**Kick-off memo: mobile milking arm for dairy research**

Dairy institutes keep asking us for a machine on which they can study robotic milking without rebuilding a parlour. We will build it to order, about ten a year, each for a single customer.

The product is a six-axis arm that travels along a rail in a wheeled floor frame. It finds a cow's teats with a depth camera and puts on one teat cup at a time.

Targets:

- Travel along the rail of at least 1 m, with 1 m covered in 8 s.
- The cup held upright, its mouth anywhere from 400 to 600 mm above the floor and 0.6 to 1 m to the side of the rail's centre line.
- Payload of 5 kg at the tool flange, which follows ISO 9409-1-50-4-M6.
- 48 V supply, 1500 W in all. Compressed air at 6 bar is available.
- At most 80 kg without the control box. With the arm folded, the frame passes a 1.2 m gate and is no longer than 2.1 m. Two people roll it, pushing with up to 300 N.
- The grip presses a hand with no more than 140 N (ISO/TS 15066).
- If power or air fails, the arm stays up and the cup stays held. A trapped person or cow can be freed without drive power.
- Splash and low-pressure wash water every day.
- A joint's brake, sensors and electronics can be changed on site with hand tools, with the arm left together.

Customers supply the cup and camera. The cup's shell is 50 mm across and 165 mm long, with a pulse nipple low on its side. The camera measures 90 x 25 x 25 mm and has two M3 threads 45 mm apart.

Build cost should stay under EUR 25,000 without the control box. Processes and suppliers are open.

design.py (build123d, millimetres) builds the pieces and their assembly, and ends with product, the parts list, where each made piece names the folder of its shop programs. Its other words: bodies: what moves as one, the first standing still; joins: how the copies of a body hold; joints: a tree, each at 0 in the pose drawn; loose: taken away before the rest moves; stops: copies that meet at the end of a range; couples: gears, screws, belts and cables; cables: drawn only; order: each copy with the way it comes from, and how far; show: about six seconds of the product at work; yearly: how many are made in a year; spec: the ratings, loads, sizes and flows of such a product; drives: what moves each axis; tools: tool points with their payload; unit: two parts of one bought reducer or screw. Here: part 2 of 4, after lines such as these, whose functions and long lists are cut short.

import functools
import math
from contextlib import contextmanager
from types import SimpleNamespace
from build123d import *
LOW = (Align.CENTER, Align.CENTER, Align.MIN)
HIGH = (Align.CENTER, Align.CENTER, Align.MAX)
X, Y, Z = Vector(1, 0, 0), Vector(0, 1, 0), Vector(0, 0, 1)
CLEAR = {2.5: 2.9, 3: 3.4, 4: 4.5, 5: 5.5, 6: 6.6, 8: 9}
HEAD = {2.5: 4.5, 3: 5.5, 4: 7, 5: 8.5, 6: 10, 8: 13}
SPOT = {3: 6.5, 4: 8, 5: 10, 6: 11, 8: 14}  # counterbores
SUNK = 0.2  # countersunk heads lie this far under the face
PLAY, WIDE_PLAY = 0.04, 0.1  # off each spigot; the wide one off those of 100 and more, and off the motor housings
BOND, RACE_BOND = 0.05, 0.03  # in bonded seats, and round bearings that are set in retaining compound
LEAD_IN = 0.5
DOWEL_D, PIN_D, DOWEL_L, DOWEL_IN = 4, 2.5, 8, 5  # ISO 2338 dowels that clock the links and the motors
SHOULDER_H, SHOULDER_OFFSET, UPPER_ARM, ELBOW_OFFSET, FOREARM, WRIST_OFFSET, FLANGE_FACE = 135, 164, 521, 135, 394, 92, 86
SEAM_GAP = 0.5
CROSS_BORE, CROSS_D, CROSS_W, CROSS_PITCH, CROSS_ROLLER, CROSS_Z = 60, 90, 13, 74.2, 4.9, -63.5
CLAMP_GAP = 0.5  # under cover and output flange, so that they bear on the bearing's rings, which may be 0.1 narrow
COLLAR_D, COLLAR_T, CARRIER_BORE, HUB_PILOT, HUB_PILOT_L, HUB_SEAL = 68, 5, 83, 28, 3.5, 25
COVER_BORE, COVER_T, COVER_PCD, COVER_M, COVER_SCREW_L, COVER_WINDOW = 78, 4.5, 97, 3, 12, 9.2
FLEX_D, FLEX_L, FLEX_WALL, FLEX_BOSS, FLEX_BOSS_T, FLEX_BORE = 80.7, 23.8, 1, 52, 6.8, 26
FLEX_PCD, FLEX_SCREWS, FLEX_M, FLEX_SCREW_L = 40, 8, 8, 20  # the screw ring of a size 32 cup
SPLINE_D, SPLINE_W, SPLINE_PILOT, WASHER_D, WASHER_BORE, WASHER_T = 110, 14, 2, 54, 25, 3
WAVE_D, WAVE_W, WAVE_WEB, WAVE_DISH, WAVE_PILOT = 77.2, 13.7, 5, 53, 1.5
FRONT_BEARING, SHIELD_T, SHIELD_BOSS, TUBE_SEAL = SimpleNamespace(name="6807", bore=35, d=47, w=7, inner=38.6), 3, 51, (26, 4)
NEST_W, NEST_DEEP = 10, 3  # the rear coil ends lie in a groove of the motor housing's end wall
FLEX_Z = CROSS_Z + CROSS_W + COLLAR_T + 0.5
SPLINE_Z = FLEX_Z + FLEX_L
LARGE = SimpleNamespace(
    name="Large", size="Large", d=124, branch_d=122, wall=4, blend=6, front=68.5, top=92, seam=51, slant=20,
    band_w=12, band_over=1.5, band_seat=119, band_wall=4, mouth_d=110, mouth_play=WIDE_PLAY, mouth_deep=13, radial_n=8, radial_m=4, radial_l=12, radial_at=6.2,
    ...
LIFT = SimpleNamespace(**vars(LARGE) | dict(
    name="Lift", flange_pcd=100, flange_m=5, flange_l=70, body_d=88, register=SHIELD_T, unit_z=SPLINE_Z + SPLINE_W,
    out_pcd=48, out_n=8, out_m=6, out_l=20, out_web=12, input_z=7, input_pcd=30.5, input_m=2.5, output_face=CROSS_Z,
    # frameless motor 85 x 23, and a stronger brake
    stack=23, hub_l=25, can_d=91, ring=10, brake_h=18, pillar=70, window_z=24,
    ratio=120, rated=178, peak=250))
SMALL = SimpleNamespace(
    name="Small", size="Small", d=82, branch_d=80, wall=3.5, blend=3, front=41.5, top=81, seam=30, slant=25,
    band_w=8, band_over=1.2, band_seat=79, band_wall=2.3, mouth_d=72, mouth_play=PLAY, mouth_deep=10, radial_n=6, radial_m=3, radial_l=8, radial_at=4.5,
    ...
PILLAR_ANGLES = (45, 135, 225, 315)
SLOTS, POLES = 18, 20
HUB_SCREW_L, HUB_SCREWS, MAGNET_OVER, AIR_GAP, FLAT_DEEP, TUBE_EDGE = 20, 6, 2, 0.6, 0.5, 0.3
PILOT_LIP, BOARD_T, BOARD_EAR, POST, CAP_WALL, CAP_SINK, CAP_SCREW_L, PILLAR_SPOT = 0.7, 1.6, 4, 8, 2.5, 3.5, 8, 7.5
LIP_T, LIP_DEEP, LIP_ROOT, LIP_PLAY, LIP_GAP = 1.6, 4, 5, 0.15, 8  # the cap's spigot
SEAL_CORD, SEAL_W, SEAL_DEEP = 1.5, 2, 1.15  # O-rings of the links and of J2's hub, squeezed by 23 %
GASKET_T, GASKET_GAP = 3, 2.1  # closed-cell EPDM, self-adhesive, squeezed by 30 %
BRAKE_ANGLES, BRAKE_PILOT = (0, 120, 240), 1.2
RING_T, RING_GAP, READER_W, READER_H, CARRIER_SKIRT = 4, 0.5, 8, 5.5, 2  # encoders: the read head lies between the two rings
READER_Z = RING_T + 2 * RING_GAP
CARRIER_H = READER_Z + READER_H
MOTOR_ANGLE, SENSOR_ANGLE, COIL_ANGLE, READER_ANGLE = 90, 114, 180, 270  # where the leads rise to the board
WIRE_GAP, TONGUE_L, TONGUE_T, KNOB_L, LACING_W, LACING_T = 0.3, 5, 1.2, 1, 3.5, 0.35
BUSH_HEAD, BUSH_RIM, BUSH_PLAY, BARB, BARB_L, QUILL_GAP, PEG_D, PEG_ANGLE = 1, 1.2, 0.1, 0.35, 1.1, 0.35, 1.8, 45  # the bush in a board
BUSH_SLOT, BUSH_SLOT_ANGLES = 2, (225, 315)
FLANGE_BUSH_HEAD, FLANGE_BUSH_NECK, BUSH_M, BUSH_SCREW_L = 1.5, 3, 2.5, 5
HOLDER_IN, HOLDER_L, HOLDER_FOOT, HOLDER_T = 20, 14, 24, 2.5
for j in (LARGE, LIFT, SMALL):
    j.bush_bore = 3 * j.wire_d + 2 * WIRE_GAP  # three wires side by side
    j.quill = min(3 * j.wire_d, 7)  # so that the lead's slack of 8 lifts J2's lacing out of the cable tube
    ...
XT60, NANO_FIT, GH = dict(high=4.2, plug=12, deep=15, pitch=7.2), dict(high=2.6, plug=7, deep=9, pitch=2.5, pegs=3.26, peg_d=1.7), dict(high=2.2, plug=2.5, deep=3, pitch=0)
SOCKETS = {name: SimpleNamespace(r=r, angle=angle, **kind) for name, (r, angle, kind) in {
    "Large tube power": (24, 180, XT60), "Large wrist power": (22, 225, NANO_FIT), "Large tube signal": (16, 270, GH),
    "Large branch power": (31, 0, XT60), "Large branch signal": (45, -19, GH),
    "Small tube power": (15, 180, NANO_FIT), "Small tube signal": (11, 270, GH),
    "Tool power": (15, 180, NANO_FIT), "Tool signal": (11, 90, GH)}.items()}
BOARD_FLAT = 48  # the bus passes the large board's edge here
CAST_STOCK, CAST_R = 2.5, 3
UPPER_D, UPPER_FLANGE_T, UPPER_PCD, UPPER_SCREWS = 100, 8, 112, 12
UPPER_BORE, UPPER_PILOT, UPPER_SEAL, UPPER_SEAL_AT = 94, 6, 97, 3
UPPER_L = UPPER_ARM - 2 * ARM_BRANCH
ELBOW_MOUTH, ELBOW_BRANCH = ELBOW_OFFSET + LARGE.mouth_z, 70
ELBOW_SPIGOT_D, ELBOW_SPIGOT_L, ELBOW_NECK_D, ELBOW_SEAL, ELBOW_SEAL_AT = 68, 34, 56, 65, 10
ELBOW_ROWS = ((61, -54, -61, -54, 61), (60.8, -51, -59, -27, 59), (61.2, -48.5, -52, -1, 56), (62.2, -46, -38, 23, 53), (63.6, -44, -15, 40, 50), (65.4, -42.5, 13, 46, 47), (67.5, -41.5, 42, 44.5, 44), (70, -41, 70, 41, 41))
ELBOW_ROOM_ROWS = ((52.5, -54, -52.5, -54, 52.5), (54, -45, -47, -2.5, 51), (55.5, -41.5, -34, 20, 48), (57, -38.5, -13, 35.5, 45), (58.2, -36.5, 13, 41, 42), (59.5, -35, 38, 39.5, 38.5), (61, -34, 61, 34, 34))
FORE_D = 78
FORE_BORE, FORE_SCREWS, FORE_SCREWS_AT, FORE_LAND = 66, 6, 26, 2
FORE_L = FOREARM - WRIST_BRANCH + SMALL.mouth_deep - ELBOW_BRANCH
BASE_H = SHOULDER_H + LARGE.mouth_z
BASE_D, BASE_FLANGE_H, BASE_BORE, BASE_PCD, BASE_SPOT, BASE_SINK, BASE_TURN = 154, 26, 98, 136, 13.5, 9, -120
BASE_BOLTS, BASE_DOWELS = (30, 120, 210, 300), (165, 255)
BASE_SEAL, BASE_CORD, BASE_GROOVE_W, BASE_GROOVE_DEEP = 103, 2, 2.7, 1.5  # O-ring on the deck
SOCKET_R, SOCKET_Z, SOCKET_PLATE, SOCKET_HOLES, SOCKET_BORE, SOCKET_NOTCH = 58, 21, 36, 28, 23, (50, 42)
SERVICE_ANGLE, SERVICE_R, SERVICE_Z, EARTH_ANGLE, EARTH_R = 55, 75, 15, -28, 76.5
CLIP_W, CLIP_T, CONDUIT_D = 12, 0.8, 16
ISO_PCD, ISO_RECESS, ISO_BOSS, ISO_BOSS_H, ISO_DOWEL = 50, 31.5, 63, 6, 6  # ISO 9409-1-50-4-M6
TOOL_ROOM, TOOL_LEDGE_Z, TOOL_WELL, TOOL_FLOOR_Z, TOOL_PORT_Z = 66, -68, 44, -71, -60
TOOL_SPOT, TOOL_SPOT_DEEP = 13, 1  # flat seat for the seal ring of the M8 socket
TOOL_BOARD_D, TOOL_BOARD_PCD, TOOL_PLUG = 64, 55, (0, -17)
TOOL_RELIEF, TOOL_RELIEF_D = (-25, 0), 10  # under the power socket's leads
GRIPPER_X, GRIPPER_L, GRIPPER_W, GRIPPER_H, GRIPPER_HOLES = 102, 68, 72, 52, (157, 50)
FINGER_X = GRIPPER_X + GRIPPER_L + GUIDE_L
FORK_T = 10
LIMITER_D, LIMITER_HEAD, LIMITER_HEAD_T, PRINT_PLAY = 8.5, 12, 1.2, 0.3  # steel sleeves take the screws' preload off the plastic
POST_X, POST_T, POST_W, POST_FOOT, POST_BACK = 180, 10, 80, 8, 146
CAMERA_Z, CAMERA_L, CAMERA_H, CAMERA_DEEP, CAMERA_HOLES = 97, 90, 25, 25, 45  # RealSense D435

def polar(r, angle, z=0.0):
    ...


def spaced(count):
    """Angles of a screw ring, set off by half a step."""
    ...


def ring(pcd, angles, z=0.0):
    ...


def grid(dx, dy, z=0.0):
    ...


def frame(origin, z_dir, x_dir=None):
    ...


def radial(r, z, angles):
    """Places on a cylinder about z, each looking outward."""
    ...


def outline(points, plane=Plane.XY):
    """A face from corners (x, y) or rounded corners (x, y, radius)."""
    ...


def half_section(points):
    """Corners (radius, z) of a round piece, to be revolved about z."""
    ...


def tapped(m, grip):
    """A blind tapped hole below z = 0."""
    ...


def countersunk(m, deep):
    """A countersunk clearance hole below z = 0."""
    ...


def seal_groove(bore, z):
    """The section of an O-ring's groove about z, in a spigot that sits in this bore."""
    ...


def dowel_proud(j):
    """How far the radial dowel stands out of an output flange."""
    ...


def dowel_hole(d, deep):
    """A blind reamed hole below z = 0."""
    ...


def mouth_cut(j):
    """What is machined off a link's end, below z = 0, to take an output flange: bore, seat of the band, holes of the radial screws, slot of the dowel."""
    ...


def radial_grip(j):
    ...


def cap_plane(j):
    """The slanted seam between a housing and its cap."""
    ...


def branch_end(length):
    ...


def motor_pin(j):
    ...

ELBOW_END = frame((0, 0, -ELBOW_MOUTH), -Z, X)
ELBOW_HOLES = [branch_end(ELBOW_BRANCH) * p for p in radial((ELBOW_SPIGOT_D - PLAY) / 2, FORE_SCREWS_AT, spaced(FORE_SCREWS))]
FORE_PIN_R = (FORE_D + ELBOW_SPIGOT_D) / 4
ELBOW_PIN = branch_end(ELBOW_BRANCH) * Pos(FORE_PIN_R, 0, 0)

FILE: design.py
def elbow_bend(rows, mouth_r, spigot_r, over):
    """A reducing bend with a straight stub at each end."""
    with BuildPart() as bend:
        for x0, z0, x1, z1, half in rows:
            inside, outside = Vector(x0, 0, z0), Vector(x1, 0, z1)
            with BuildSketch(Plane(origin=(inside + outside) / 2, x_dir=inside - outside, z_dir=(inside - outside).cross(Y))):
                Ellipse(max((inside - outside).length / 2, half), half)
        loft()
        with Locations((0, 0, rows[0][1])):
            Cylinder(mouth_r, ELBOW_MOUTH + rows[0][1] + over, align=HIGH)
        with Locations(branch_end(rows[-1][0])):
            Cylinder(spigot_r, ELBOW_BRANCH + ELBOW_SPIGOT_L - rows[-1][0] + over, align=LOW)
    return bend.part


def elbow_room(over):
    with BuildPart() as room:
        add(elbow_bend(ELBOW_ROOM_ROWS, LARGE.mouth_d / 2 - CAST_STOCK - 0.2, ELBOW_NECK_D / 2, over))
        x, r = ELBOW_ROOM_ROWS[-1][-3:-1]
        revolve(branch_end(x) * half_section([(0, 0), (r, 0), (r, CAST_R + 0.5, CAST_R), (0, CAST_R + 0.5)]), Axis.X)
    return room.part


def make_elbow():
    with BuildPart() as elbow:
        add(elbow_bend(ELBOW_ROWS, LARGE.band_seat / 2 + 1, (ELBOW_SPIGOT_D - PLAY) / 2, 0))
        chamfer(elbow.edges().sort_by(Axis.X)[-1], LEAD_IN)
        add(elbow_room(1), mode=Mode.SUBTRACT)
        add(ELBOW_END * mouth_cut(LARGE), mode=Mode.SUBTRACT)
        revolve(branch_end(ELBOW_BRANCH) * seal_groove(ELBOW_SPIGOT_D, ELBOW_SEAL_AT), Axis.X, mode=Mode.SUBTRACT)
        with Locations(*ELBOW_HOLES):
            Hole(2, 9)
        with Locations(ELBOW_PIN):
            add(dowel_hole(PIN_D, DOWEL_IN + 1), mode=Mode.SUBTRACT)
    return elbow.part


UPPER_SEATS = [frame(p, way) for z, way in ((UPPER_FLANGE_T, Z), (UPPER_L - UPPER_FLANGE_T, -Z)) for p in ring(UPPER_PCD, spaced(UPPER_SCREWS), z)]
UPPER_DOWEL_HOLES = [frame((UPPER_PCD / 2, 0, 0), -Z), frame((UPPER_PCD / 2, 0, UPPER_L), Z)]
UPPER_SEALS = (-UPPER_SEAL_AT, UPPER_L + UPPER_SEAL_AT)
UPPER_END = [((UPPER_D - WIDE_PLAY) / 2 - LEAD_IN, -UPPER_PILOT), ((UPPER_D - WIDE_PLAY) / 2, LEAD_IN - UPPER_PILOT), ((UPPER_D - WIDE_PLAY) / 2, 0), (LARGE.branch_d / 2, 0), (LARGE.branch_d / 2, UPPER_FLANGE_T)]


def make_upper_arm_tube():
    half = [(UPPER_BORE / 2, -UPPER_PILOT), *UPPER_END, (UPPER_D / 2, UPPER_FLANGE_T)]
    with BuildPart() as tube:
        revolve(half_section(half + [(r, UPPER_L - z) for r, z in half[::-1]]), Axis.Z)
        for z in UPPER_SEALS:
            revolve(seal_groove(UPPER_D, z), Axis.Z, mode=Mode.SUBTRACT)
        with Locations(*UPPER_SEATS):
            add(countersunk(4, UPPER_FLANGE_T), mode=Mode.SUBTRACT)
        with Locations(*UPPER_DOWEL_HOLES):
            add(dowel_hole(DOWEL_D + PLAY, DOWEL_L - DOWEL_IN + 1), mode=Mode.SUBTRACT)
    return tube.part


FORE_SPIGOT = (SMALL.mouth_d - PLAY) / 2
FORE_SOCKET = [(ELBOW_SPIGOT_D / 2 + LEAD_IN, 0), (ELBOW_SPIGOT_D / 2, LEAD_IN), (ELBOW_SPIGOT_D / 2, ELBOW_SPIGOT_L + 1), (FORE_BORE / 2, ELBOW_SPIGOT_L + 1)]
FORE_SHOULDER = FORE_L - SMALL.mouth_deep - 0.2
FORE_BAND_LAND = [(FORE_D / 2, FORE_SHOULDER - FORE_LAND), (SMALL.band_seat / 2, FORE_SHOULDER - FORE_LAND), (SMALL.band_seat / 2, FORE_SHOULDER)]  # the seam band seals on it
FORE_OUTSIDE = [(FORE_D / 2, 0), *FORE_BAND_LAND, (FORE_SPIGOT, FORE_SHOULDER), (FORE_SPIGOT, FORE_L - LEAD_IN), (FORE_SPIGOT - LEAD_IN, FORE_L)]
FORE_ELBOW_SEATS = radial(FORE_D / 2, FORE_SCREWS_AT, spaced(FORE_SCREWS))  # under the first hose clip
FORE_DOWEL, *FORE_WRIST_HOLES = radial(FORE_SPIGOT, FORE_L - SMALL.mouth_deep + SMALL.radial_at, [0, *spaced(SMALL.radial_n)])
FORE_PIN_HOLE = frame((FORE_PIN_R, 0, 0), -Z)


def make_forearm_tube():
    with BuildPart() as tube:
        revolve(half_section([*FORE_SOCKET[::-1], *FORE_OUTSIDE, (FORE_BORE / 2, FORE_L)]), Axis.Z)
        with Locations(*FORE_ELBOW_SEATS):
            add(countersunk(4, 7), mode=Mode.SUBTRACT)
        with Locations(*FORE_WRIST_HOLES):
            Hole(1.5, 5)
        with Locations(FORE_DOWEL):
            Hole(DOWEL_D / 2, 5)
        with Locations(FORE_PIN_HOLE):
            add(dowel_hole(PIN_D + PLAY, DOWEL_L - DOWEL_IN + 1), mode=Mode.SUBTRACT)
    return tube.part


BASE_OUTSIDE = [(BASE_D / 2 - LEAD_IN, 0), (BASE_D / 2, LEAD_IN), (BASE_D / 2, BASE_FLANGE_H - 2), (BASE_D / 2 - 2, BASE_FLANGE_H), (LARGE.branch_d / 2, BASE_FLANGE_H)]
SOCKET_AT = frame((SOCKET_R, 0, SOCKET_Z), X, Y)
SERVICE_AT, EARTH_AT = radial(SERVICE_R, SERVICE_Z, [SERVICE_ANGLE])[0], radial(EARTH_R, SERVICE_Z, [EARTH_ANGLE])[0]
NOTCH_R = 6.5


def make_base():
    with BuildPart() as base:
        revolve(half_section([(BASE_BORE / 2, 0), *BASE_OUTSIDE, (LARGE.branch_d / 2, BASE_H), (BASE_BORE / 2, BASE_H)]), Axis.Z)
        add(Pos(0, 0, BASE_H) * mouth_cut(LARGE), mode=Mode.SUBTRACT)
        with BuildSketch():  # groove of the O-ring
            Circle(BASE_SEAL / 2 + BASE_GROOVE_W)
            Circle(BASE_SEAL / 2, mode=Mode.SUBTRACT)
        extrude(amount=BASE_GROOVE_DEEP, mode=Mode.SUBTRACT)
        with Locations(*ring(BASE_PCD, BASE_BOLTS, BASE_FLANGE_H)):
            CounterBoreHole(CLEAR[8] / 2, BASE_SPOT / 2, BASE_SINK, BASE_FLANGE_H)
        with Locations(*ring(BASE_PCD, BASE_DOWELS, BASE_FLANGE_H)):
            Hole(3.01, BASE_FLANGE_H)
        with BuildSketch():  # seat of the main socket
            with Locations((SOCKET_R + 20, 0)):
                RectangleRounded(40, SOCKET_NOTCH[0], NOTCH_R)
        extrude(amount=SOCKET_NOTCH[1], mode=Mode.SUBTRACT)
        with Locations(SERVICE_AT, EARTH_AT):
            Box(2 * BASE_FLANGE_H, 50, 5, align=LOW, mode=Mode.SUBTRACT)
        with Locations(SOCKET_AT):
            Hole(SOCKET_BORE / 2, 14)
            with Locations(*grid(SOCKET_HOLES, SOCKET_HOLES)):
                add(tapped(3, 5), mode=Mode.SUBTRACT)
        with Locations(SERVICE_AT):
            Hole(6, 30)
        with Locations(EARTH_AT):
            add(tapped(5, 10), mode=Mode.SUBTRACT)
    return base.part


def make_base_socket():
    with BuildPart() as socket:
        with BuildSketch():
            RectangleRounded(SOCKET_PLATE, SOCKET_PLATE, 3)
            with Locations(*grid(SOCKET_HOLES, SOCKET_HOLES)):
                Circle(CLEAR[3] / 2, mode=Mode.SUBTRACT)
        extrude(amount=3)
        Cylinder(12, 17, align=LOW)
        Cylinder(SOCKET_BORE / 2 - 0.5, 12, align=HIGH)
    return socket.part


PLUG_L = 62


def make_base_plug():
    with BuildPart() as plug:
        revolve(half_section([(12, 7), (14.5, 7), (14.5, 23), (12, 24), (12, 44), (13, 44), (13, 54), (9, PLUG_L), (0, PLUG_L), (0, 17), (12, 17)]), Axis.Z)
    return plug.part


def make_service_socket():
    with BuildPart() as socket:
        revolve(half_section([(0, -14), (6, -14), (6, 0), (11, 0), (11, 4), (14.5, 4), (14.5, 22, 2), (0, 22)]), Axis.Z)
    return socket.part


def band_width(j):
    return j.band_w + SEAM_GAP + j.band_over


def make_seam_band(j):
    """Its bore is 2 % or more under its seat, so that it is stretched on. It covers the screws and the gap, and its greased edge seals on the housing's land."""
    with BuildPart() as band:
        Cylinder(j.d / 2, band_width(j), align=LOW)
        Hole(j.d / 2 - j.band_wall)
    return band.part


def cap_spigot(j):
    """Four tongues between the pillars; they follow the slanted rim, and sit in the housing's bore."""
    outer = j.lip_r - LIP_PLAY
    with BuildPart() as tongues:
        Cylinder(outer, j.top, align=LOW)
        split(bisect_by=cap_plane(j).offset(-LIP_DEEP), keep=Keep.TOP)
        chamfer(tongues.edges().filter_by(GeomType.ELLIPSE), LEAD_IN)
    with BuildPart() as spigot:
        Cylinder(j.d / 2 - CAP_WALL / 2, j.top, align=LOW)
        split(bisect_by=cap_plane(j).offset(GASKET_GAP), keep=Keep.TOP)
        add(tongues.part)
        split(bisect_by=cap_plane(j).offset(GASKET_GAP + LIP_ROOT), keep=Keep.BOTTOM)
        Hole(outer - LIP_T)
        with PolarLocations(j.pillar_r, len(PILLAR_ANGLES), PILLAR_ANGLES[0]):
            Box(j.d / 2, LIP_GAP, 2 * j.top, mode=Mode.SUBTRACT)
    return spigot.part


def make_cap(j):
    r = j.d / 2
    with BuildPart() as cap:
        revolve(half_section([(0, j.top), (r, j.top, 3), (r, 0), (r - CAP_WALL, 0), (r - CAP_WALL, j.top - CAP_WALL), (0, j.top - CAP_WALL)]), Axis.Z)
        split(bisect_by=cap_plane(j).offset(GASKET_GAP), keep=Keep.TOP)
        add(cap_spigot(j))
        with Locations(*ring(2 * j.pillar_r, PILLAR_ANGLES, j.post_z)):
            Cylinder(r - CAP_WALL - j.pillar_r + 0.7, j.top - j.post_z - 1.5, align=LOW)
        with Locations(*ring(2 * j.pillar_r, PILLAR_ANGLES, j.top)):
            CounterBoreHole(CLEAR[3] / 2, SPOT[3] / 2, CAP_SINK, j.top - j.post_z)
    return cap.part


def gasket_ovals(j):
    """Half axes of the slanted rim, outside and inside."""
    return [(r, r / math.cos(math.radians(j.slant))) for r in (j.d / 2 - 0.1, j.lip_r)]


def make_cap_gasket(j):
    outside, inside = gasket_ovals(j)
    with BuildPart() as gasket:
        with BuildSketch():
            Ellipse(*outside)
            Ellipse(*inside, mode=Mode.SUBTRACT)
        extrude(amount=GASKET_T)
    return gasket.part


# ================================================================ arm: what a joint holds
def output_flange_profile(j):
    """Outside and inside, each from the reducer's side outward."""
    r, face, tube = (j.mouth_d - j.mouth_play) / 2, (LARGE if j is LIFT else j).output_face + PILOT_LIP, (j.tube_d + BOND) / 2
    rim = [(r - LEAD_IN, face), (r, face - LEAD_IN), (r, j.outer_z + LEAD_IN), (r - LEAD_IN, j.outer_z)]
    seat = [(tube, j.outer_z + 2), (j.tube_bore / 2, j.outer_z + 2), (j.tube_bore / 2, j.outer_z + 1), (j.tube_bore / 2 + 1, j.outer_z)]
    if j is LIFT:  # a spigot in the hub, and a collar that clamps the bearing's inner ring
        spigot, tip = (HUB_PILOT - PLAY) / 2, CROSS_Z + HUB_PILOT_L
        return [(spigot - 0.3, tip), (spigot, tip - 0.3), (spigot, CROSS_Z), (COLLAR_D / 2, CROSS_Z), (COLLAR_D / 2, face), *rim], [(tube + 0.3, tip), (tube, tip - 0.3), *seat]
    pilot, relief = (j.out_d + PLAY) / 2, j.shaft_d / 2 + 1.5
    return rim, [(pilot, face), (pilot, j.output_face), (relief, j.output_face), (relief, j.output_face - 1.5), (tube + 0.3, j.output_face - 1.5), (tube, j.output_face - 1.8), *seat]


def output_flange_holes(j):
    """The dowel's place, then the screws'."""
    return radial((j.mouth_d - j.mouth_play) / 2, j.mouth_z - j.radial_at, [0, *spaced(j.radial_n)])


def flange_bush_seat(j):
    return Pos(0, 0, j.outer_z) * Rot(0, 180, 0)


def make_output_flange(j):
    (outside, inside), (dowel, *screws) = output_flange_profile(j), output_flange_holes(j)
    with BuildPart() as flange:
        revolve(half_section(outside + inside[::-1]), Axis.Z)
        with Locations(*[frame(p, -Z) for p in ring(j.out_pcd, spaced(j.out_n), j.outer_z)]):
            CounterBoreHole(CLEAR[j.out_m] / 2, SPOT[j.out_m] / 2, j.output_face - j.out_web - j.outer_z)
        with Locations(*screws):
            add(tapped(j.radial_m, radial_grip(j)), mode=Mode.SUBTRACT)
        with Locations(dowel):
            add(dowel_hole(DOWEL_D, DOWEL_L - dowel_proud(j) + 1), mode=Mode.SUBTRACT)
        with Locations(flange_bush_seat(j) * Pos(0, -j.ear_r)):
            add(tapped(BUSH_M, BUSH_SCREW_L - FLANGE_BUSH_HEAD), mode=Mode.SUBTRACT)
    return flange.part


def tube_end(j, z, way):
    """The chamfers outside and inside, each from the end face; the tube lies toward way."""
    return [[(r + side * TUBE_EDGE, z), (r, z + way * TUBE_EDGE)] for r, side in ((j.tube_d / 2, -1), (j.tube_bore / 2, 1))]


def make_cable_tube(j):
    """J2's is the track of the grease seal, and so is hardened to 48 HRC and ground to h8, Ra 0.4."""
    (front_out, front_in), (rear_out, rear_in) = tube_end(j, j.outer_z + 2, 1), tube_end(j, j.tube_z, -1)
    with BuildPart() as tube:
        revolve(half_section([*front_out, *rear_out[::-1], *rear_in, *front_in[::-1]]), Axis.Z)
    return tube.part


def motor_housing_profile(j):
    """Outside from the rear; inside from the front as far as the end wall; the seats of brake and bearing from the rear."""
    fit, body, stator, room = (j.can_d - WIDE_PLAY) / 2, (j.body_d + PLAY) / 2, (j.stator_d + BOND) / 2, j.coil_room_r
    race, brake, step, top, rear = j.bearing.d / 2, (j.brake_d + PLAY) / 2, j.unit_z + j.register, j.stack_z + j.stack, j.brake_z + BRAKE_PILOT
    nose, spline = j.unit_z - SPLINE_PILOT * (j is LIFT), (SPLINE_D + PLAY) / 2
    outside = [(fit - 1, rear), (fit - 0.5, rear - LEAD_IN), (fit - 0.5, j.ring_z + 2), (fit, j.ring_z), (fit, j.seat_z), (j.flange_d / 2, j.seat_z), (j.flange_d / 2, nose)]
    inside = [(spline + LEAD_IN, nose), (spline, nose + LEAD_IN), (spline, j.unit_z)] if j is LIFT else []
    inside += [(body + LEAD_IN, j.unit_z), (body, j.unit_z + LEAD_IN), (body, step), (stator + LEAD_IN, step), (stator, step + LEAD_IN), (stator, top), (room, top), (room, j.wall_z), (race - 1.5, j.wall_z)]
    seat = [(brake + 0.3, rear), (brake, rear - 0.3), (brake, j.brake_z), (race + 0.3, j.brake_z), (race, j.brake_z - 0.3), (race, j.brake_z - j.bearing.w), (race - 1.5, j.brake_z - j.bearing.w)]
    return outside, inside, seat


def radial_slot(angle, tip, width, z):
    """A slot that is open outward and above z; its round end reaches in to the radius tip."""
    with BuildPart() as slot:
        with BuildSketch(Plane.XY.offset(z)):
            with Locations(polar(tip + 30, angle)):
                SlotOverall(60, width, angle)
        extrude(amount=30)
    return slot.part


def lead_notch(j):
    """The motor's leads leave here, with their plug on."""
    return MOTOR_ANGLE, j.gap_d / 2 - j.notch / 4, j.notch, j.stack_z + j.stack + 0.5


def make_motor_housing(j):
    outside, inside, seat = motor_housing_profile(j)
    with BuildPart() as can:
        revolve(half_section(outside + inside + seat[::-1]), Axis.Z)
        if j is LIFT:
            with BuildSketch(Plane.XY.offset(j.wall_z)):  # groove of the coil ends
                Circle(j.coil_room_r)
                Circle(j.coil_room_r - NEST_W, mode=Mode.SUBTRACT)
            extrude(amount=NEST_DEEP, mode=Mode.SUBTRACT)
        with Locations(*ring(j.flange_pcd, j.flange_angles, j.seat_z)):
            Hole(CLEAR[j.flange_m] / 2, j.can_flange)
        with Locations(motor_pin(j)):
            Hole((PIN_D + 0.1) / 2, j.can_flange)
        with Locations(*ring(j.brake_pcd, BRAKE_ANGLES, j.brake_z)):
            Hole(1.5, j.can_end)
        add(radial_slot(*lead_notch(j)), mode=Mode.SUBTRACT)
    return can.part


NOSE_Z, NOSE_SCREW_L = SPLINE_Z + WAVE_WEB, 10  # the lift's shaft ends in its wave generator
FRONT_BEARING_Z = NOSE_Z + WAVE_PILOT + 1.7


def rotor_shaft_profile(j):
    """The outside from the tail to the collar, and from the spigot to the collar."""
    tail, hub, collar, back = j.tail_d / 2, (j.rotor_bore - BOND) / 2, j.rotor_bore / 2 + 2, j.hub_z + j.hub_l
    if j is LIFT:  # a shoulder for each bearing takes the wave generator's thrust
        nose, race, behind, before = FRONT_BEARING.bore / 2, FRONT_BEARING.inner / 2, j.brake_z - j.bearing.w, FRONT_BEARING_Z + FRONT_BEARING.w
        neck = [(tail, behind), (j.bearing.inner / 2, behind), (j.bearing.inner / 2, back)]
        front = [(nose - 0.3, NOSE_Z), (nose, NOSE_Z + 0.3), (nose, before), (race, before), (race, j.hub_z)]
    else:
        spigot = (j.bore - PLAY / 2) / 2
        neck, front = [(tail, back)], [(spigot - 0.3, j.hub_z - 3), (spigot, j.hub_z - 2.7), (spigot, j.hub_z)]
    rear = [(tail - 0.4, j.tail_z), (tail, j.tail_z - 0.4), *neck, (hub - LEAD_IN, back), (hub, back - LEAD_IN), (hub, j.hub_z + j.collar), (collar, j.hub_z + j.collar)]
    return rear, [*front, (collar, j.hub_z)]


def make_rotor_shaft(j):
    rear, front = rotor_shaft_profile(j)
    with BuildPart() as shaft:
        revolve(half_section([(j.tail_bore / 2, j.tail_z), *rear, *front[::-1], (j.tail_bore / 2, front[0][1])]), Axis.Z)
        if j is LIFT:
            with Locations(frame((0, 0, NOSE_Z), -Z)):
                Hole(TUBE_SEAL[0] / 2, TUBE_SEAL[1])
            with Locations(*[frame(p, -Z) for p in ring(j.input_pcd, spaced(HUB_SCREWS), NOSE_Z)]):
                add(tapped(j.input_m, NOSE_SCREW_L - WAVE_WEB), mode=Mode.SUBTRACT)
        else:
            with Locations(*ring(j.input_pcd, spaced(HUB_SCREWS), j.hub_z + j.hub_l)):
                Hole(CLEAR[j.input_m] / 2, j.hub_l)
        with Locations((FLAT_DEEP - j.tail_d / 2, 0, j.brake_z + 0.5)):  # the flat drives the brake disc and the encoder ring
            Box(2, j.tail_d, 2 * j.brake_h, align=(Align.MAX, Align.CENTER, Align.MIN), mode=Mode.SUBTRACT)
    return shaft.part


FLEX_ANGLES = range(0, 360, 360 // FLEX_SCREWS)
WASHER_Z, COVER_Z = FLEX_Z + FLEX_BOSS_T, CROSS_Z - COVER_T


def make_circular_spline():
    with BuildPart() as spline:
        with Locations((0, 0, SPLINE_Z)):
            Cylinder(SPLINE_D / 2, SPLINE_W, align=LOW)
        chamfer(spline.edges().filter_by(GeomType.CIRCLE), 1)
        Hole(FLEX_D / 2 + 0.35)
        with Locations(*ring(LIFT.flange_pcd, LIFT.flange_angles)):
            Hole(CLEAR[LIFT.flange_m] / 2)
    return spline.part


def make_flexspline():
    r, boss, t = FLEX_D / 2, FLEX_BOSS / 2, FLEX_WALL
    with BuildPart() as cup:
        revolve(half_section([(FLEX_BORE / 2, FLEX_Z), (boss, FLEX_Z), (boss, FLEX_Z + t / 2), (r - t / 2, FLEX_Z + t / 2, 4), (r - t / 2, SPLINE_Z - t), (r, SPLINE_Z), (r, LIFT.unit_z),
                              (r - 1.5 * t, LIFT.unit_z), (r - 1.5 * t, FLEX_Z + 1.5 * t, 3), (boss, FLEX_Z + 1.5 * t), (boss, WASHER_Z), (FLEX_BORE / 2, WASHER_Z)]), Axis.Z)
        with Locations(*ring(FLEX_PCD, FLEX_ANGLES)):
            Hole(CLEAR[FLEX_M] / 2)
    return cup.part


def make_hollow_wave_generator():
    """The plug is dished to take the shaft's bearing; the groove is the row of balls."""
    r, dish, pilot, floor, back = WAVE_D / 2, WAVE_DISH / 2, (FRONT_BEARING.bore + PLAY / 2) / 2, NOSE_Z + WAVE_PILOT, SPLINE_Z + WAVE_W
    with BuildPart() as plug:
        revolve(half_section([(LIFT.tail_bore / 2 + 0.5, SPLINE_Z), (r, SPLINE_Z), (r, back), (r - 3, back), (r - 3, back - 3), (r - 7.5, back - 3), (r - 7.5, back), (dish, back), (dish, floor),
                              (pilot, floor), (pilot, NOSE_Z), (LIFT.tail_bore / 2 + 0.5, NOSE_Z)]), Axis.Z)
        with Locations(*ring(LIFT.input_pcd, spaced(HUB_SCREWS))):
            Hole(CLEAR[LIFT.input_m] / 2)
    return plug.part


def make_crossed_roller_ring(outer):
    """The ridge of the inner ring is the row of rollers."""
    p, h, middle = CROSS_PITCH / 2, 0.7 * CROSS_ROLLER, CROSS_Z + CROSS_W / 2
    side, rim = (0.25, CROSS_D / 2) if outer else (-0.25, CROSS_BORE / 2)
    track = [(p + side, middle - h), (p + side + h, middle), (p + side, middle + h)]
    edge = -2 * side  # chamfers toward the seat
    with BuildPart() as race:
        revolve(half_section([(rim, CROSS_Z + 0.5), (rim + edge, CROSS_Z), (p + side, CROSS_Z), *track, (p + side, CROSS_Z + CROSS_W), (rim + edge, CROSS_Z + CROSS_W), (rim, CROSS_Z + CROSS_W - 0.5)]), Axis.Z)
    return race.part


# The crossed roller bearing stands out of both its seats. The cover has twelve M3 of its own, at 1 N m: 18 kN on the split ring, where J1's peak torque needs 10.
CARRIER_FACE = HUB_FACE = CROSS_Z + CLAMP_GAP
COVER_ANGLES, COVER_GRIP = spaced(len(LIFT.flange_angles)), COVER_SCREW_L + SUNK - COVER_T - CLAMP_GAP
CARRIER_FRONT = [(CROSS_D / 2 + LEAD_IN, CARRIER_FACE), (CROSS_D / 2, CARRIER_FACE + LEAD_IN), (CROSS_D / 2, CROSS_Z + CROSS_W), (CARRIER_BORE / 2, CROSS_Z + CROSS_W)]
CARRIER_REAR = [((SPLINE_D + PLAY) / 2 + LEAD_IN, SPLINE_Z + SPLINE_PILOT), ((SPLINE_D + PLAY) / 2, SPLINE_Z + SPLINE_PILOT - LEAD_IN), ((SPLINE_D + PLAY) / 2, SPLINE_Z), (CARRIER_BORE / 2, SPLINE_Z)]


def make_bearing_carrier():
    with BuildPart() as carrier:
        revolve(half_section([*CARRIER_FRONT, *CARRIER_REAR[::-1], (LIFT.flange_d / 2, CARRIER_REAR[0][1]), (LIFT.flange_d / 2, CARRIER_FRONT[0][1])]), Axis.Z)
        with Locations(*ring(LIFT.flange_pcd, LIFT.flange_angles)):
            Hole(CLEAR[LIFT.flange_m] / 2)
        with Locations(*[frame(p, -Z) for p in ring(COVER_PCD, COVER_ANGLES, CARRIER_FACE)]):
            add(tapped(COVER_M, COVER_GRIP), mode=Mode.SUBTRACT)
    return carrier.part


COVER_SEATS = [frame(p, -Z) for p in ring(COVER_PCD, COVER_ANGLES, COVER_Z)]


def make_bearing_cover():
    """The heads of the reducer's screws pass its windows, and bear on the carrier."""
    with BuildPart() as cover:
        with Locations((0, 0, COVER_Z)):
            Cylinder(LIFT.flange_d / 2, COVER_T, align=LOW)
        Hole(COVER_BORE / 2)
        with Locations(*COVER_SEATS):
            add(countersunk(COVER_M, COVER_T), mode=Mode.SUBTRACT)
        with Locations(*ring(LIFT.flange_pcd, LIFT.flange_angles)):
            Hole(COVER_WINDOW / 2)
    return cover.part


# J2's torque goes from the cup to the hub under eight M8 at 37 N m (23 kN each), and on through the faces of the bearing's inner ring under eight M6 at 14 N m (13.5 kN each).
# All are class 12.9 and the faces are degreased: at a friction of 0.15 they hold 550 and 500 N m, against the brake's 384.
HUB_SEAT, HUB_SPIGOT, HUB_FLOOR = (CROSS_BORE - PLAY / 2) / 2, (FLEX_BORE - PLAY / 2) / 2, CROSS_Z + HUB_PILOT_L + SEAL_DEEP
HUB_FRONT = [(HUB_SEAT - LEAD_IN, HUB_FACE), (HUB_SEAT, HUB_FACE + LEAD_IN), (HUB_SEAT, CROSS_Z + CROSS_W), (COLLAR_D / 2, CROSS_Z + CROSS_W), (COLLAR_D / 2, FLEX_Z - 0.5)]
HUB_REAR = [(HUB_SPIGOT - 0.3, FLEX_Z + 3), (HUB_SPIGOT, FLEX_Z + 2.7), (HUB_SPIGOT, FLEX_Z), (FLEX_BOSS / 2, FLEX_Z), (FLEX_BOSS / 2 + 0.5, FLEX_Z - 0.5)]

HUB_RECESS = [(HUB_PILOT / 2 + LEAD_IN, HUB_FACE), (HUB_PILOT / 2, HUB_FACE + LEAD_IN), (HUB_PILOT / 2, HUB_FLOOR), (LIFT.tail_bore / 2, HUB_FLOOR)]
HUB_GRIP = LIFT.out_l - LIFT.out_web - CLAMP_GAP


def make_output_hub():
    with BuildPart() as hub:
        revolve(half_section([*HUB_FRONT, *HUB_REAR[::-1], (LIFT.tail_bore / 2, FLEX_Z + 3), *HUB_RECESS[::-1]]), Axis.Z)
        with Locations(*ring(FLEX_PCD, FLEX_ANGLES)):
            Hole(FLEX_M / 2)
        with Locations(*[frame(p, -Z) for p in ring(LIFT.out_pcd, spaced(LIFT.out_n), HUB_FACE)]):
            add(tapped(LIFT.out_m, HUB_GRIP), mode=Mode.SUBTRACT)
    return hub.part


def make_washer_ring():
    with BuildPart() as washer:
        with Locations((0, 0, WASHER_Z)):
            Cylinder(WASHER_D / 2, WASHER_T, align=LOW)
        Hole(WASHER_BORE / 2)
        with Locations(*ring(FLEX_PCD, FLEX_ANGLES)):
            Hole(CLEAR[FLEX_M] / 2)
    return washer.part


SHIELD_NOSE, SHIELD_FLOOR, SHIELD_BACK, SHIELD_STEP = FRONT_BEARING_Z - 1, LIFT.unit_z + 1, LIFT.unit_z + 1 + SHIELD_T, LIFT.unit_z + LIFT.register
SHIELD_RIM = [(LIFT.stator_d / 2 - 0.5, SHIELD_BACK), (LIFT.stator_d / 2 - 0.5, SHIELD_STEP), (LIFT.body_d / 2 - LEAD_IN, SHIELD_STEP), (LIFT.body_d / 2, SHIELD_STEP - LEAD_IN), (LIFT.body_d / 2, LIFT.unit_z)]
SHIELD_BORE = (FRONT_BEARING.d + RACE_BOND) / 2
SHIELD_SEAT = [(SHIELD_BORE + 0.3, SHIELD_BACK), (SHIELD_BORE, SHIELD_BACK - 0.3), (SHIELD_BORE, FRONT_BEARING_Z), (SHIELD_BORE - 1.5, FRONT_BEARING_Z), (SHIELD_BORE - 1.5, SHIELD_NOSE)]


def make_end_shield():
    """Closes the reducer's grease room; the circular spline clamps its rim."""
    with BuildPart() as shield:
        revolve(half_section([*SHIELD_RIM, (CARRIER_BORE / 2, LIFT.unit_z), (CARRIER_BORE / 2, SHIELD_FLOOR), (SHIELD_BOSS / 2, SHIELD_FLOOR), (SHIELD_BOSS / 2, SHIELD_NOSE), *SHIELD_SEAT[::-1]]), Axis.Z)
    return shield.part


def make_tube_seal():
    (d, width), lip = TUBE_SEAL, LIFT.tube_d / 2
    with BuildPart() as seal:
        revolve(half_section([(d / 2, 0), (d / 2, width), (lip + 0.5, width), (lip, 1), (lip + 1, 1), (lip + 1.3, width - 1), (d / 2 - 1, width - 1), (d / 2 - 1, 0)]), Axis.Z)
    return seal.part


def make_reducer_case(j):
    r, face = j.body_d / 2, j.output_face + 1
    with BuildPart() as case:
        revolve(half_section([(j.out_d / 2 + 0.1, face), (r - 0.8, face), (r, face + 0.8), (r, j.unit_z - j.flange_t), (j.flange_d / 2, j.unit_z - j.flange_t), (j.flange_d / 2, j.unit_z), (r, j.unit_z),
                              (r, j.unit_z + j.body_deep - 0.8), (r - 0.8, j.unit_z + j.body_deep), (j.shaft_d / 2 + 0.1, j.unit_z + j.body_deep), (j.shaft_d / 2 + 0.1, j.unit_z - 2), (j.out_d / 2 + 0.1, j.unit_z - 2),
                              (j.out_d / 2 + 0.1, face + 8.6), (j.out_d / 2 + 2.7, face + 6), (j.out_d / 2 + 0.1, face + 3.4)]), Axis.Z)
        with Locations(*ring(j.flange_pcd, j.flange_angles, j.unit_z)):
            Hole(j.flange_m / 2 + 0.25, j.flange_t)
    return case.part


def make_reducer_output(j):
    """The ridge is the row of crossed rollers."""
    r, face = j.out_d / 2, j.output_face
    with BuildPart() as output:
        revolve(half_section([(j.shaft_d / 2 + 0.1, face), (r, face), (r, face + 4.5), (r + 2.5, face + 7), (r, face + 9.5), (r, j.unit_z - 2.3), (j.shaft_d / 2 + 0.1, j.unit_z - 2.3)]), Axis.Z)
        with Locations(*ring(j.out_pcd, spaced(j.out_n), face)):
            Cylinder(j.out_m / 2, 6, align=LOW, mode=Mode.SUBTRACT)
    return output.part


def make_wave_generator(j):
    r, back = j.shaft_d / 2, j.unit_z + j.body_deep + 0.4
    with BuildPart() as shaft:
        revolve(half_section([(j.bore / 2, j.output_face - 1), (r, j.output_face - 1), (r, back), (j.input_d / 2, back), (j.input_d / 2, j.hub_z), (j.bore / 2, j.hub_z)]), Axis.Z)
        with Locations(*ring(j.input_pcd, spaced(HUB_SCREWS), j.hub_z)):
            Cylinder(j.input_m / 2, 5.5, align=HIGH, mode=Mode.SUBTRACT)
    return shaft.part


def make_stator(j):
    with BuildPart() as stack:
        with BuildSketch():
            Circle(j.stator_d / 2)
            Circle(j.gap_d / 2, mode=Mode.SUBTRACT)
            with PolarLocations(j.gap_d / 2, SLOTS):
                Rectangle(2.4, 1.2, mode=Mode.SUBTRACT)
        extrude(amount=j.stack)
    return stack.part


def make_windings(j):
    outer, inner, edge = j.stator_d / 2 - j.rim, j.gap_d / 2 + 1.3, 0.3 * j.winding
    with BuildPart() as windings:
        for z, way in ((0, -1), (j.stack, 1)):
            far, near = z + way * j.winding, z + way * (j.winding - edge)
            revolve(half_section([(inner, z), (outer, z), (outer, near), (outer - edge, far), (inner + edge, far), (inner, near)]), Axis.Z)
            with Locations((0, 0, far)), PolarLocations((outer + inner) / 2, SLOTS):  # between the coils
                Box(outer - inner + 2, 0.5 + j.stator_d / 150, 1.5 * j.winding, mode=Mode.SUBTRACT)
    return windings.part


def make_rotor(j):
    outer = j.gap_d / 2 - AIR_GAP
    with BuildPart() as rotor:
        with BuildSketch(Plane.XY.offset(-MAGNET_OVER)):
            Circle(outer)
            Circle(j.rotor_bore / 2, mode=Mode.SUBTRACT)
            with PolarLocations(outer, POLES):  # between the magnets
                Rectangle(1.1 * (outer - j.rotor_bore / 2), 0.5, mode=Mode.SUBTRACT)
        extrude(amount=j.stack + 2 * MAGNET_OVER)
    return rotor.part


def make_bearing_ring(bearing, outer):
    with BuildPart() as race:
        Cylinder(bearing.d / 2 if outer else bearing.inner / 2, bearing.w, align=LOW)
        Hole(bearing.inner / 2 + 0.05 if outer else bearing.bore / 2)
        chamfer(race.edges().filter_by(GeomType.CIRCLE).group_by(SortBy.RADIUS)[-1 if outer else 0], 0.2)
    return race.part


def make_o_ring(bore, cord):
    with BuildPart() as seal:
        Torus((bore + cord) / 2, cord / 2)
    return seal.part


def make_brake(j):
    """Friction plate, armature and coil body, held apart by three sleeves; drawn released."""
    r, plate, coil = j.brake_d / 2, j.bearing.d / 2 - 1.5, j.tail_d / 2 + 3.5
    with BuildPart() as brake:
        revolve(half_section([(plate, 0), (r - LEAD_IN, 0), (r, LEAD_IN), (r, 1.5), (plate, 1.5)]), Axis.Z)
        revolve(half_section([(coil, 4), (r, 4), (r, 5.5), (r - 1, 5.5), (r - 1, 5.8), (r, 5.8), (r, j.brake_h - LEAD_IN), (r - LEAD_IN, j.brake_h), (coil, j.brake_h)]), Axis.Z)
        with Locations(*ring(j.brake_pcd, BRAKE_ANGLES)):
            Cylinder(2.6, 5, align=LOW)
            Hole(CLEAR[3] / 2)
    return brake.part


def make_brake_disc(j):
    with BuildPart() as disc:
        revolve(half_section([(0, 1.7), (j.brake_pcd / 2 - 3.2, 1.7), (j.brake_pcd / 2 - 3.2, 3.8), (j.tail_d / 2 + 3, 3.8), (j.tail_d / 2 + 3, j.brake_h - 1), (0, j.brake_h - 1)]), Axis.Z)
        with BuildSketch():
            Circle(j.tail_d / 2 + 0.02)
            with Locations((FLAT_DEEP - j.tail_d / 2 - 0.02, 0)):
                Rectangle(2, j.tail_d, align=(Align.MAX, Align.CENTER), mode=Mode.SUBTRACT)
        extrude(amount=j.brake_h, mode=Mode.SUBTRACT)
    return disc.part


def encoder_carrier_profile(j):
    """Above the brake's back, z = 0: the inside from the brake's side, and the bearing's seat from the rear."""
    pilot, room, race, plate, floor = (j.brake_d + PLAY) / 2, j.brake_pcd / 2 - 3.5, (j.tube_bearing.d + RACE_BOND) / 2, READER_Z + RING_GAP, CARRIER_H - j.tube_bearing.w
    inside = [(pilot + 0.3, -CARRIER_SKIRT), (pilot, 0.3 - CARRIER_SKIRT), (pilot, 0), (room, 0), (room, plate), (race - 1, plate)]
    return inside, [(race + 0.3, CARRIER_H), (race, CARRIER_H - 0.3), (race, floor), (race - 1, floor)]


def reader_slot(j):
    return READER_ANGLE, j.tube_bearing.d / 2 + 2, READER_W, READER_Z


def reader_screw(j, z):
    return polar(j.brake_pcd / 2 + 1, READER_ANGLE, z)


def make_encoder_carrier(j):
    """Centred on the brake's rim; it holds the read head, and the bearing of the output ring and the cable tube."""
    inside, seat = encoder_carrier_profile(j)
    with BuildPart() as carrier:
        revolve(half_section([(j.carrier_r, CARRIER_H), (j.carrier_r, -CARRIER_SKIRT), *inside, *seat[::-1]]), Axis.Z)
        with Locations(*ring(j.brake_pcd, BRAKE_ANGLES, CARRIER_H)):
            CounterBoreHole(CLEAR[3] / 2, SPOT[3] / 2, CARRIER_H - j.carrier_seat)
        add(radial_slot(*reader_slot(j)), mode=Mode.SUBTRACT)
        with Locations(reader_screw(j, READER_Z)):
            Hole(1.25)
    return carrier.part


def make_encoder_reader(j):
    """It reads the motor's ring below it and the output's ring above it."""
    angle, tip, width, z = reader_slot(j)
    with BuildPart() as reader:
        with Locations((0, 0, z)):
            Cylinder(j.carrier_r, READER_H, align=LOW)
        add(radial_slot(angle, tip + BOND, width - 2 * BOND, z), mode=Mode.INTERSECT)
        with Locations(reader_screw(j, z)):
            Hole(CLEAR[2.5] / 2)
    return reader.part


def ring_screw(r, z):
    """Where a ring's set screw meets its shaft."""
    return radial(r, z, [180])[0]


MOTOR_SET_Z, OUTPUT_SET_Z = RING_GAP + 1.8, CARRIER_H + RING_GAP + RING_T / 2


def make_motor_encoder_ring(j):
    """Its lip stops on the shaft's end."""
    bore, top = (j.tail_d + PLAY / 2) / 2, RING_GAP + RING_T
    with BuildPart() as magnet:
        revolve(half_section([(bore, RING_GAP), (j.encoder_d / 2, RING_GAP), (j.encoder_d / 2, top), (j.tail_bore / 2, top), (j.tail_bore / 2, RING_T), (bore, RING_T)]), Axis.Z)
        with Locations(ring_screw(0, MOTOR_SET_Z)):
            Cylinder(1.25, j.encoder_d, align=LOW, mode=Mode.SUBTRACT)
    return magnet.part


def make_output_encoder_ring(j):
    """Its hub runs in the carrier's bearing, up to a shoulder."""
    bearing, bore, under = j.tube_bearing, (j.tube_d + BOND) / 2, CARRIER_H + RING_GAP
    with BuildPart() as magnet:
        revolve(half_section([(bore, CARRIER_H - bearing.w + 0.3), (bore + 0.3, CARRIER_H - bearing.w), (bearing.bore / 2, CARRIER_H - bearing.w), (bearing.bore / 2, CARRIER_H), (bearing.inner / 2, CARRIER_H),
                              (bearing.inner / 2, under), (j.encoder_d / 2, under), (j.encoder_d / 2, under + RING_T), (bore, under + RING_T)]), Axis.Z)
        with Locations(ring_screw(0, OUTPUT_SET_Z)):
            Cylinder(1.25, j.encoder_d, align=LOW, mode=Mode.SUBTRACT)
    return magnet.part


def board_face(j):
    """The cap's tongues pass between its four ears."""
    with BuildSketch() as face:
        Circle(j.board_d / 2)
        with Locations(*ring(2 * j.pillar_r, PILLAR_ANGLES)):
            Circle(BOARD_EAR)
        if j is LARGE:
            with Locations((BOARD_FLAT, 0)):
                Rectangle(j.d, j.d, align=(Align.MIN, Align.CENTER), mode=Mode.SUBTRACT)
    return face.sketch


def socket_pegs(name):
    s = SOCKETS[name]
    return [Rot(0, 0, s.angle) * Pos(s.r + s.pegs, side * s.pitch / 2) for side in (-1, 1)]


def make_drive_board(j):
    with BuildPart() as board:
        extrude(board_face(j), BOARD_T)
        Hole(j.board_hole / 2)
        with Locations(polar(j.peg_r, PEG_ANGLE)):
            Hole(PEG_D / 2 + BUSH_PLAY)
        with Locations(*socket_pegs("Large wrist power" if j is LARGE else "Small tube power")):
            Hole(NANO_FIT["peg_d"] / 2)
        with Locations(*ring(2 * j.pillar_r, PILLAR_ANGLES)):
            Hole(1.6)
    return board.part


def tongue_w(j):
    return j.bush_bore - 0.8 * j.wire_d


def tongue(j, root):
    """It hangs below z = -root, beside three wires in a row along y; its knob keeps the lacing on."""
    face, back, end = j.wire_d / 2 + LACING_T, j.wire_d / 2 + LACING_T + TONGUE_T, -root - TONGUE_L
    with BuildPart() as blade:
        side = [(face, 1 - root), (back, 1 - root), (back, end + KNOB_L), (back + LACING_T, end + KNOB_L), (back + LACING_T, end), (face, end)]
        extrude(outline(side, Plane.XZ), tongue_w(j) / 2, both=True)
    return blade.part


def open_bush(j, root):
    """Two parts for a bush: the flat that the wires lie on with its tongue, to be added, and the slit that they slip in by, to be cut out."""
    with BuildPart() as flat:
        with Locations((0, 0, -root)):
            Cylinder(j.bush_bore / 2 + 0.4, 2, align=LOW)
        split(bisect_by=Plane.YZ.offset(j.wire_d / 2), keep=Keep.TOP)
        add(tongue(j, root))
    with BuildPart() as slit:
        with Locations((j.wire_d / 2, 0, 0)):
            Box(j.wire_d + 0.2, j.board_hole, 4 * root, align=(Align.MAX, Align.MIN, Align.CENTER))
    return flat.part, slit.part


def make_board_bush(j):
    """It snaps into the board, where its peg takes the twist; the trumpet guards the board's edge, and the quill the tube's end."""
    bore, neck, quill, flare, under = j.bush_bore / 2, j.board_hole / 2 - BUSH_PLAY, j.tube_bore / 2 - QUILL_GAP, j.wire_d + 1, -BOARD_T - BUSH_PLAY
    rim, barb, (flat, slit) = neck + BUSH_RIM, j.board_hole / 2 + BARB, open_bush(j, j.quill)
    with BuildPart() as bush:
        revolve(half_section([(bore, -j.quill), (bore, BUSH_HEAD - flare, 2.5 * j.wire_d), (bore + flare, BUSH_HEAD), (rim, BUSH_HEAD), (rim, 0), (neck, 0), (neck, under), (barb, under),
                              (neck - 0.2, under - BARB_L), (quill, under - BARB_L), (quill, -j.quill)]), Axis.Z)
        with Locations(polar(j.peg_r, PEG_ANGLE)):
            Cylinder(j.peg_r - neck - 0.3, BUSH_HEAD, align=LOW)
            Cylinder(PEG_D / 2, BOARD_T, align=HIGH)
        if j is SMALL:  # its ring is too stout to close on the slit alone
            with Locations(*[Rot(0, 0, a) * Pos(neck, 0, under - BARB_L) for a in BUSH_SLOT_ANGLES]):
                Box(rim + 1, BUSH_SLOT, j.quill, align=LOW, mode=Mode.SUBTRACT)
        add(flat)
        add(slit, mode=Mode.SUBTRACT)
    return bush.part


def make_flange_bush(j):
    """It is screwed to the output flange, and lines the mouth of the cable tube."""
    bore, neck, (flat, slit) = j.bush_bore / 2, j.tube_bore / 2 - BUSH_PLAY, open_bush(j, FLANGE_BUSH_NECK)
    ear, nose = j.ear_r + HEAD[BUSH_M] / 2 + 1, j.tube_bore / 2 + 3
    with BuildPart() as bush:
        with BuildSketch():
            with Locations((0, (nose - ear) / 2)):
                RectangleRounded(j.tube_bore, nose + ear, 3)
        extrude(amount=FLANGE_BUSH_HEAD)
        Cylinder(neck, FLANGE_BUSH_NECK, align=HIGH)
        chamfer(bush.edges().sort_by(Axis.Z)[0], 0.2)
        with Locations((0, 0, FLANGE_BUSH_HEAD)):
            CounterSinkHole(bore, bore + LEAD_IN, counter_sink_angle=60)
        with Locations((0, -j.ear_r)):
            Hole(CLEAR[BUSH_M] / 2)
        add(flat)
        add(slit, mode=Mode.SUBTRACT)
    return bush.part


def make_lead_holder(j, bore):
    """Its foot is bonded in a link's tube, and its tongue points to the tube's mouth."""
    wall = bore / 2 - BUSH_PLAY
    with BuildPart() as holder:
        with BuildSketch():
            Circle(wall)
            Circle(wall - HOLDER_T, mode=Mode.SUBTRACT)
            Rectangle(wall, HOLDER_FOOT, align=(Align.MIN, Align.CENTER), mode=Mode.INTERSECT)
            with Locations((j.wire_d / 2, 0)):
                Rectangle(wall - j.wire_d / 2 - 1, HOLDER_T, align=(Align.MIN, Align.CENTER))
                Rectangle(HOLDER_T, j.bush_bore, align=(Align.MIN, Align.CENTER))
        extrude(amount=HOLDER_L)
        add(tongue(j, 0))
    return holder.part


def make_lacing(j, size):
    """It is hitched round a tongue of j, whose root is at z = 0, and then round three wires of size."""
    with BuildPart() as lacing:
        with BuildSketch(Plane.XY.offset(KNOB_L - TONGUE_L)):
            for tape, mode in ((2 * LACING_T, Mode.ADD), (0, Mode.SUBTRACT)):
                with Locations((j.wire_d / 2 + LACING_T + TONGUE_T / 2, 0)):
                    Rectangle(TONGUE_T + tape, tongue_w(j) + tape, mode=mode)
                with Locations(((j.wire_d - size.wire_d) / 2, 0)):
                    SlotOverall(size.bush_bore + tape, size.wire_d + tape, rotation=90, mode=mode)
        extrude(amount=LACING_W)
    return lacing.part


def make_hose_clip(d):
    with BuildPart() as clip:
        Cylinder(d / 2 + CLIP_T, CLIP_W)
        with Locations((d / 2 + 2, 0, 0)):
            Box(6, 20, CLIP_W + 2)
        with Locations(frame((d / 2 + 5.5, -10, 0), Y)):
            Cylinder(4.5, 20, align=LOW)
        with BuildSketch(Plane(origin=(d / 2 + 5.5, 10, 0), z_dir=Y)):
            RegularPolygon(4, 6)
        extrude(amount=7)
        Hole(d / 2)
    return clip.part


CONDUIT_OFF = CONDUIT_D / 2 + 3  # from a clip's band to the conduit's axis


def make_conduit_holder():
    with BuildPart() as holder:
        Cylinder(CONDUIT_D / 2 + 2.2, 30)
        with Locations((-CONDUIT_OFF, 0, 0)):
            Box(3, 8, CLIP_W, align=(Align.MIN, Align.CENTER, Align.CENTER))
        Hole(CONDUIT_D / 2 + 0.3)
    return holder.part


# ================================================================ tool
TOOL_END = frame((0, 0, SMALL.mouth_z), Z, X)
TOOL_OUTSIDE = [(ISO_BOSS / 2 - LEAD_IN, -FLANGE_FACE), (ISO_BOSS / 2, LEAD_IN - FLANGE_FACE), (ISO_BOSS / 2, ISO_BOSS_H - FLANGE_FACE), (SMALL.branch_d / 2 - 1, ISO_BOSS_H - FLANGE_FACE), (SMALL.branch_d / 2, ISO_BOSS_H + 1 - FLANGE_FACE)]
TOOL_RECESS = [(ISO_RECESS / 2 + LEAD_IN, -FLANGE_FACE), (ISO_RECESS / 2, LEAD_IN - FLANGE_FACE), (ISO_RECESS / 2, 6 - FLANGE_FACE), (0, 6 - FLANGE_FACE)]
TOOL_INSIDE = [(TOOL_ROOM / 2, TOOL_LEDGE_Z), (TOOL_WELL / 2, TOOL_LEDGE_Z), (TOOL_WELL / 2, TOOL_FLOOR_Z), (0, TOOL_FLOOR_Z)]
TOOL_PORT = radial(SMALL.branch_d / 2 - TOOL_SPOT_DEEP, TOOL_PORT_Z, [270])[0]
TOOL_BOARD_HOLES = ring(TOOL_BOARD_PCD, (0, 90 + 20, 270 - 20))
ISO_GRIP, ISO_DOWEL_DEEP = 8, 7


def make_tool_flange():
    with BuildPart() as flange:
        revolve(half_section([*TOOL_OUTSIDE, (SMALL.branch_d / 2, SMALL.mouth_z), (TOOL_ROOM / 2, SMALL.mouth_z), *TOOL_INSIDE, *TOOL_RECESS[::-1]]), Axis.Z)
        add(TOOL_END * mouth_cut(SMALL), mode=Mode.SUBTRACT)
        with Locations(*[frame(p, -Z) for p in ring(ISO_PCD, spaced(4), -FLANGE_FACE)]):
            add(tapped(6, ISO_GRIP), mode=Mode.SUBTRACT)
        with Locations((-ISO_PCD / 2, 0, -FLANGE_FACE)):
            Cylinder(ISO_DOWEL / 2, ISO_DOWEL_DEEP + 1, align=LOW, mode=Mode.SUBTRACT)
        with Locations(*[p + Z * TOOL_LEDGE_Z for p in TOOL_BOARD_HOLES]):
            add(tapped(3, 6 - BOARD_T), mode=Mode.SUBTRACT)
        with Locations((*TOOL_RELIEF, TOOL_LEDGE_Z)):
            Hole(TOOL_RELIEF_D / 2, TOOL_LEDGE_Z - TOOL_FLOOR_Z)
        with Locations(TOOL_PORT):
            Cylinder(TOOL_SPOT / 2, 2 * TOOL_SPOT_DEEP, align=LOW, mode=Mode.SUBTRACT)
            Hole(4, 9)
    return flange.part


def make_tool_board():
    with BuildPart() as board:
        with BuildSketch():
            Circle(TOOL_BOARD_D / 2)
            with Locations(*TOOL_BOARD_HOLES):
                Circle(1.6, mode=Mode.SUBTRACT)
            with Locations(*socket_pegs("Tool power")):
                Circle(NANO_FIT["peg_d"] / 2, mode=Mode.SUBTRACT)
        extrude(amount=BOARD_T)
    return board.part


def make_tool_socket():
    with BuildPart() as socket:
        revolve(half_section([(0, -8), (4, -8), (4, 0), (6, 0), (6, 3, 1), (0, 3)]), Axis.Z)
    return socket.part


FORK_TOP = GRIPPER_H / 2 + FORK_T
FORK_SEAT = JAW_SEAT = 7
SLEEVE_HOLE, SLEEVE_SPOT = LIMITER_D + PRINT_PLAY, LIMITER_HEAD + 1
FORK_SCREWS = [Vector(FLANGE_FACE + FORK_SEAT, p.X, p.Y) for p in ring(ISO_PCD, spaced(4))]
GRIPPER_SCREWS = [Vector(GRIPPER_HOLES[0], s * GRIPPER_HOLES[1] / 2, 0) for s in (-1, 1)]


def make_gripper_bracket():
    with BuildPart() as fork:
        with Locations((FLANGE_FACE, 0, 0)):
            Box(GRIPPER_X + GRIPPER_L - FLANGE_FACE, GRIPPER_W, 2 * FORK_TOP, align=(Align.MIN, Align.CENTER, Align.CENTER))
        fillet(fork.edges().filter_by(Axis.X), 2)
        with Locations((GRIPPER_X, 0, 0)):
            Box(GRIPPER_L, GRIPPER_W, GRIPPER_H, align=(Align.MIN, Align.CENTER, Align.CENTER), mode=Mode.SUBTRACT)
        with Locations(frame((FLANGE_FACE, 0, 0), -X)):
            Cylinder(ISO_RECESS / 2 - 0.2, 4, align=LOW)
        chamfer(fork.edges().sort_by(Axis.X)[0], LEAD_IN)
        with Locations(*[frame((GRIPPER_X, p.Y, p.Z), X) for p in FORK_SCREWS]):
            CounterBoreHole(SLEEVE_HOLE / 2, SLEEVE_SPOT / 2, GRIPPER_X - FLANGE_FACE - FORK_SEAT, GRIPPER_X - FLANGE_FACE)
        with Locations(frame((FLANGE_FACE, 0, -ISO_PCD / 2), -X)):
            Hole((ISO_DOWEL + PRINT_PLAY) / 2, 9)
        with Locations(*GRIPPER_SCREWS):
            Hole(SLEEVE_HOLE / 2)
    return fork.part


CAMERA_SCREWS = [Vector(POST_X, s * CAMERA_HOLES / 2, CAMERA_Z) for s in (-1, 1)]


def make_camera_post():
    top = CAMERA_Z + CAMERA_H / 2
    with BuildPart() as post:
        side = [(POST_BACK, FORK_TOP), (POST_X + POST_T, FORK_TOP), (POST_X + POST_T, top), (POST_X + 1, top, 2), (POST_X + 1, FORK_TOP + POST_FOOT, 8), (POST_BACK, FORK_TOP + POST_FOOT, 2)]
        extrude(outline(side, Plane.XZ), POST_W / 2, both=True)
        with Locations(*GRIPPER_SCREWS):
            Hole(SLEEVE_HOLE / 2)
        with Locations(*[frame(p, X) for p in CAMERA_SCREWS]):
            Hole(CLEAR[3] / 2)
    return post.part


def make_camera():
    """Looks along +z; its back, with the two M3 threads, lies on z = 0."""
    with BuildPart() as camera:
        with BuildSketch():
            SlotOverall(CAMERA_L, CAMERA_H)
        extrude(amount=CAMERA_DEEP)
        fillet(camera.edges().group_by(Axis.Z)[0], 2)
        with BuildSketch(Plane.XY.offset(CAMERA_DEEP)):
            SlotOverall(CAMERA_L - 3, CAMERA_H - 3)
        extrude(amount=-2, mode=Mode.SUBTRACT)
        with Locations(*[(s * CAMERA_HOLES / 2, 0, 0) for s in (-1, 1)]):
            Cylinder(1.5, 4, align=LOW, mode=Mode.SUBTRACT)
        with Locations((-CAMERA_L / 2, 0, 7)):  # USB-C socket
            Box(16, 8.4, 2.6, mode=Mode.SUBTRACT)
    return camera.part


def make_camera_window():
    with BuildPart() as window:
        with BuildSketch(Plane.XY.offset(CAMERA_DEEP)):
            SlotOverall(CAMERA_L - 3, CAMERA_H - 3)
        extrude(amount=-2)
        for x, d in ((-32.5, 11), (-13, 8), (17.5, 11), (32.5, 8)):  # imager, projector, imager, colour camera
            with Locations((x, 0, CAMERA_DEEP)):
                Cone(d / 2 - 1.2, d / 2, 1.2, align=HIGH, mode=Mode.SUBTRACT)
    return window.part


def make_usb_plug():
    with BuildPart() as plug:
        with Locations((-CAMERA_L / 2, -8, 7)):
            Box(10, 30, 9, align=(Align.MAX, Align.CENTER, Align.CENTER))
        fillet(plug.edges().filter_by(Axis.Y), 2)
        with Locations((-CAMERA_L / 2, 0, 7)):
            Box(7.5, 8.4, 2.6, align=(Align.MIN, Align.CENTER, Align.CENTER))
    return plug.part


GUIDE_SEATS = [frame((FINGER_X - 6, 0, s * 17), X) for s in (-1, 1)]
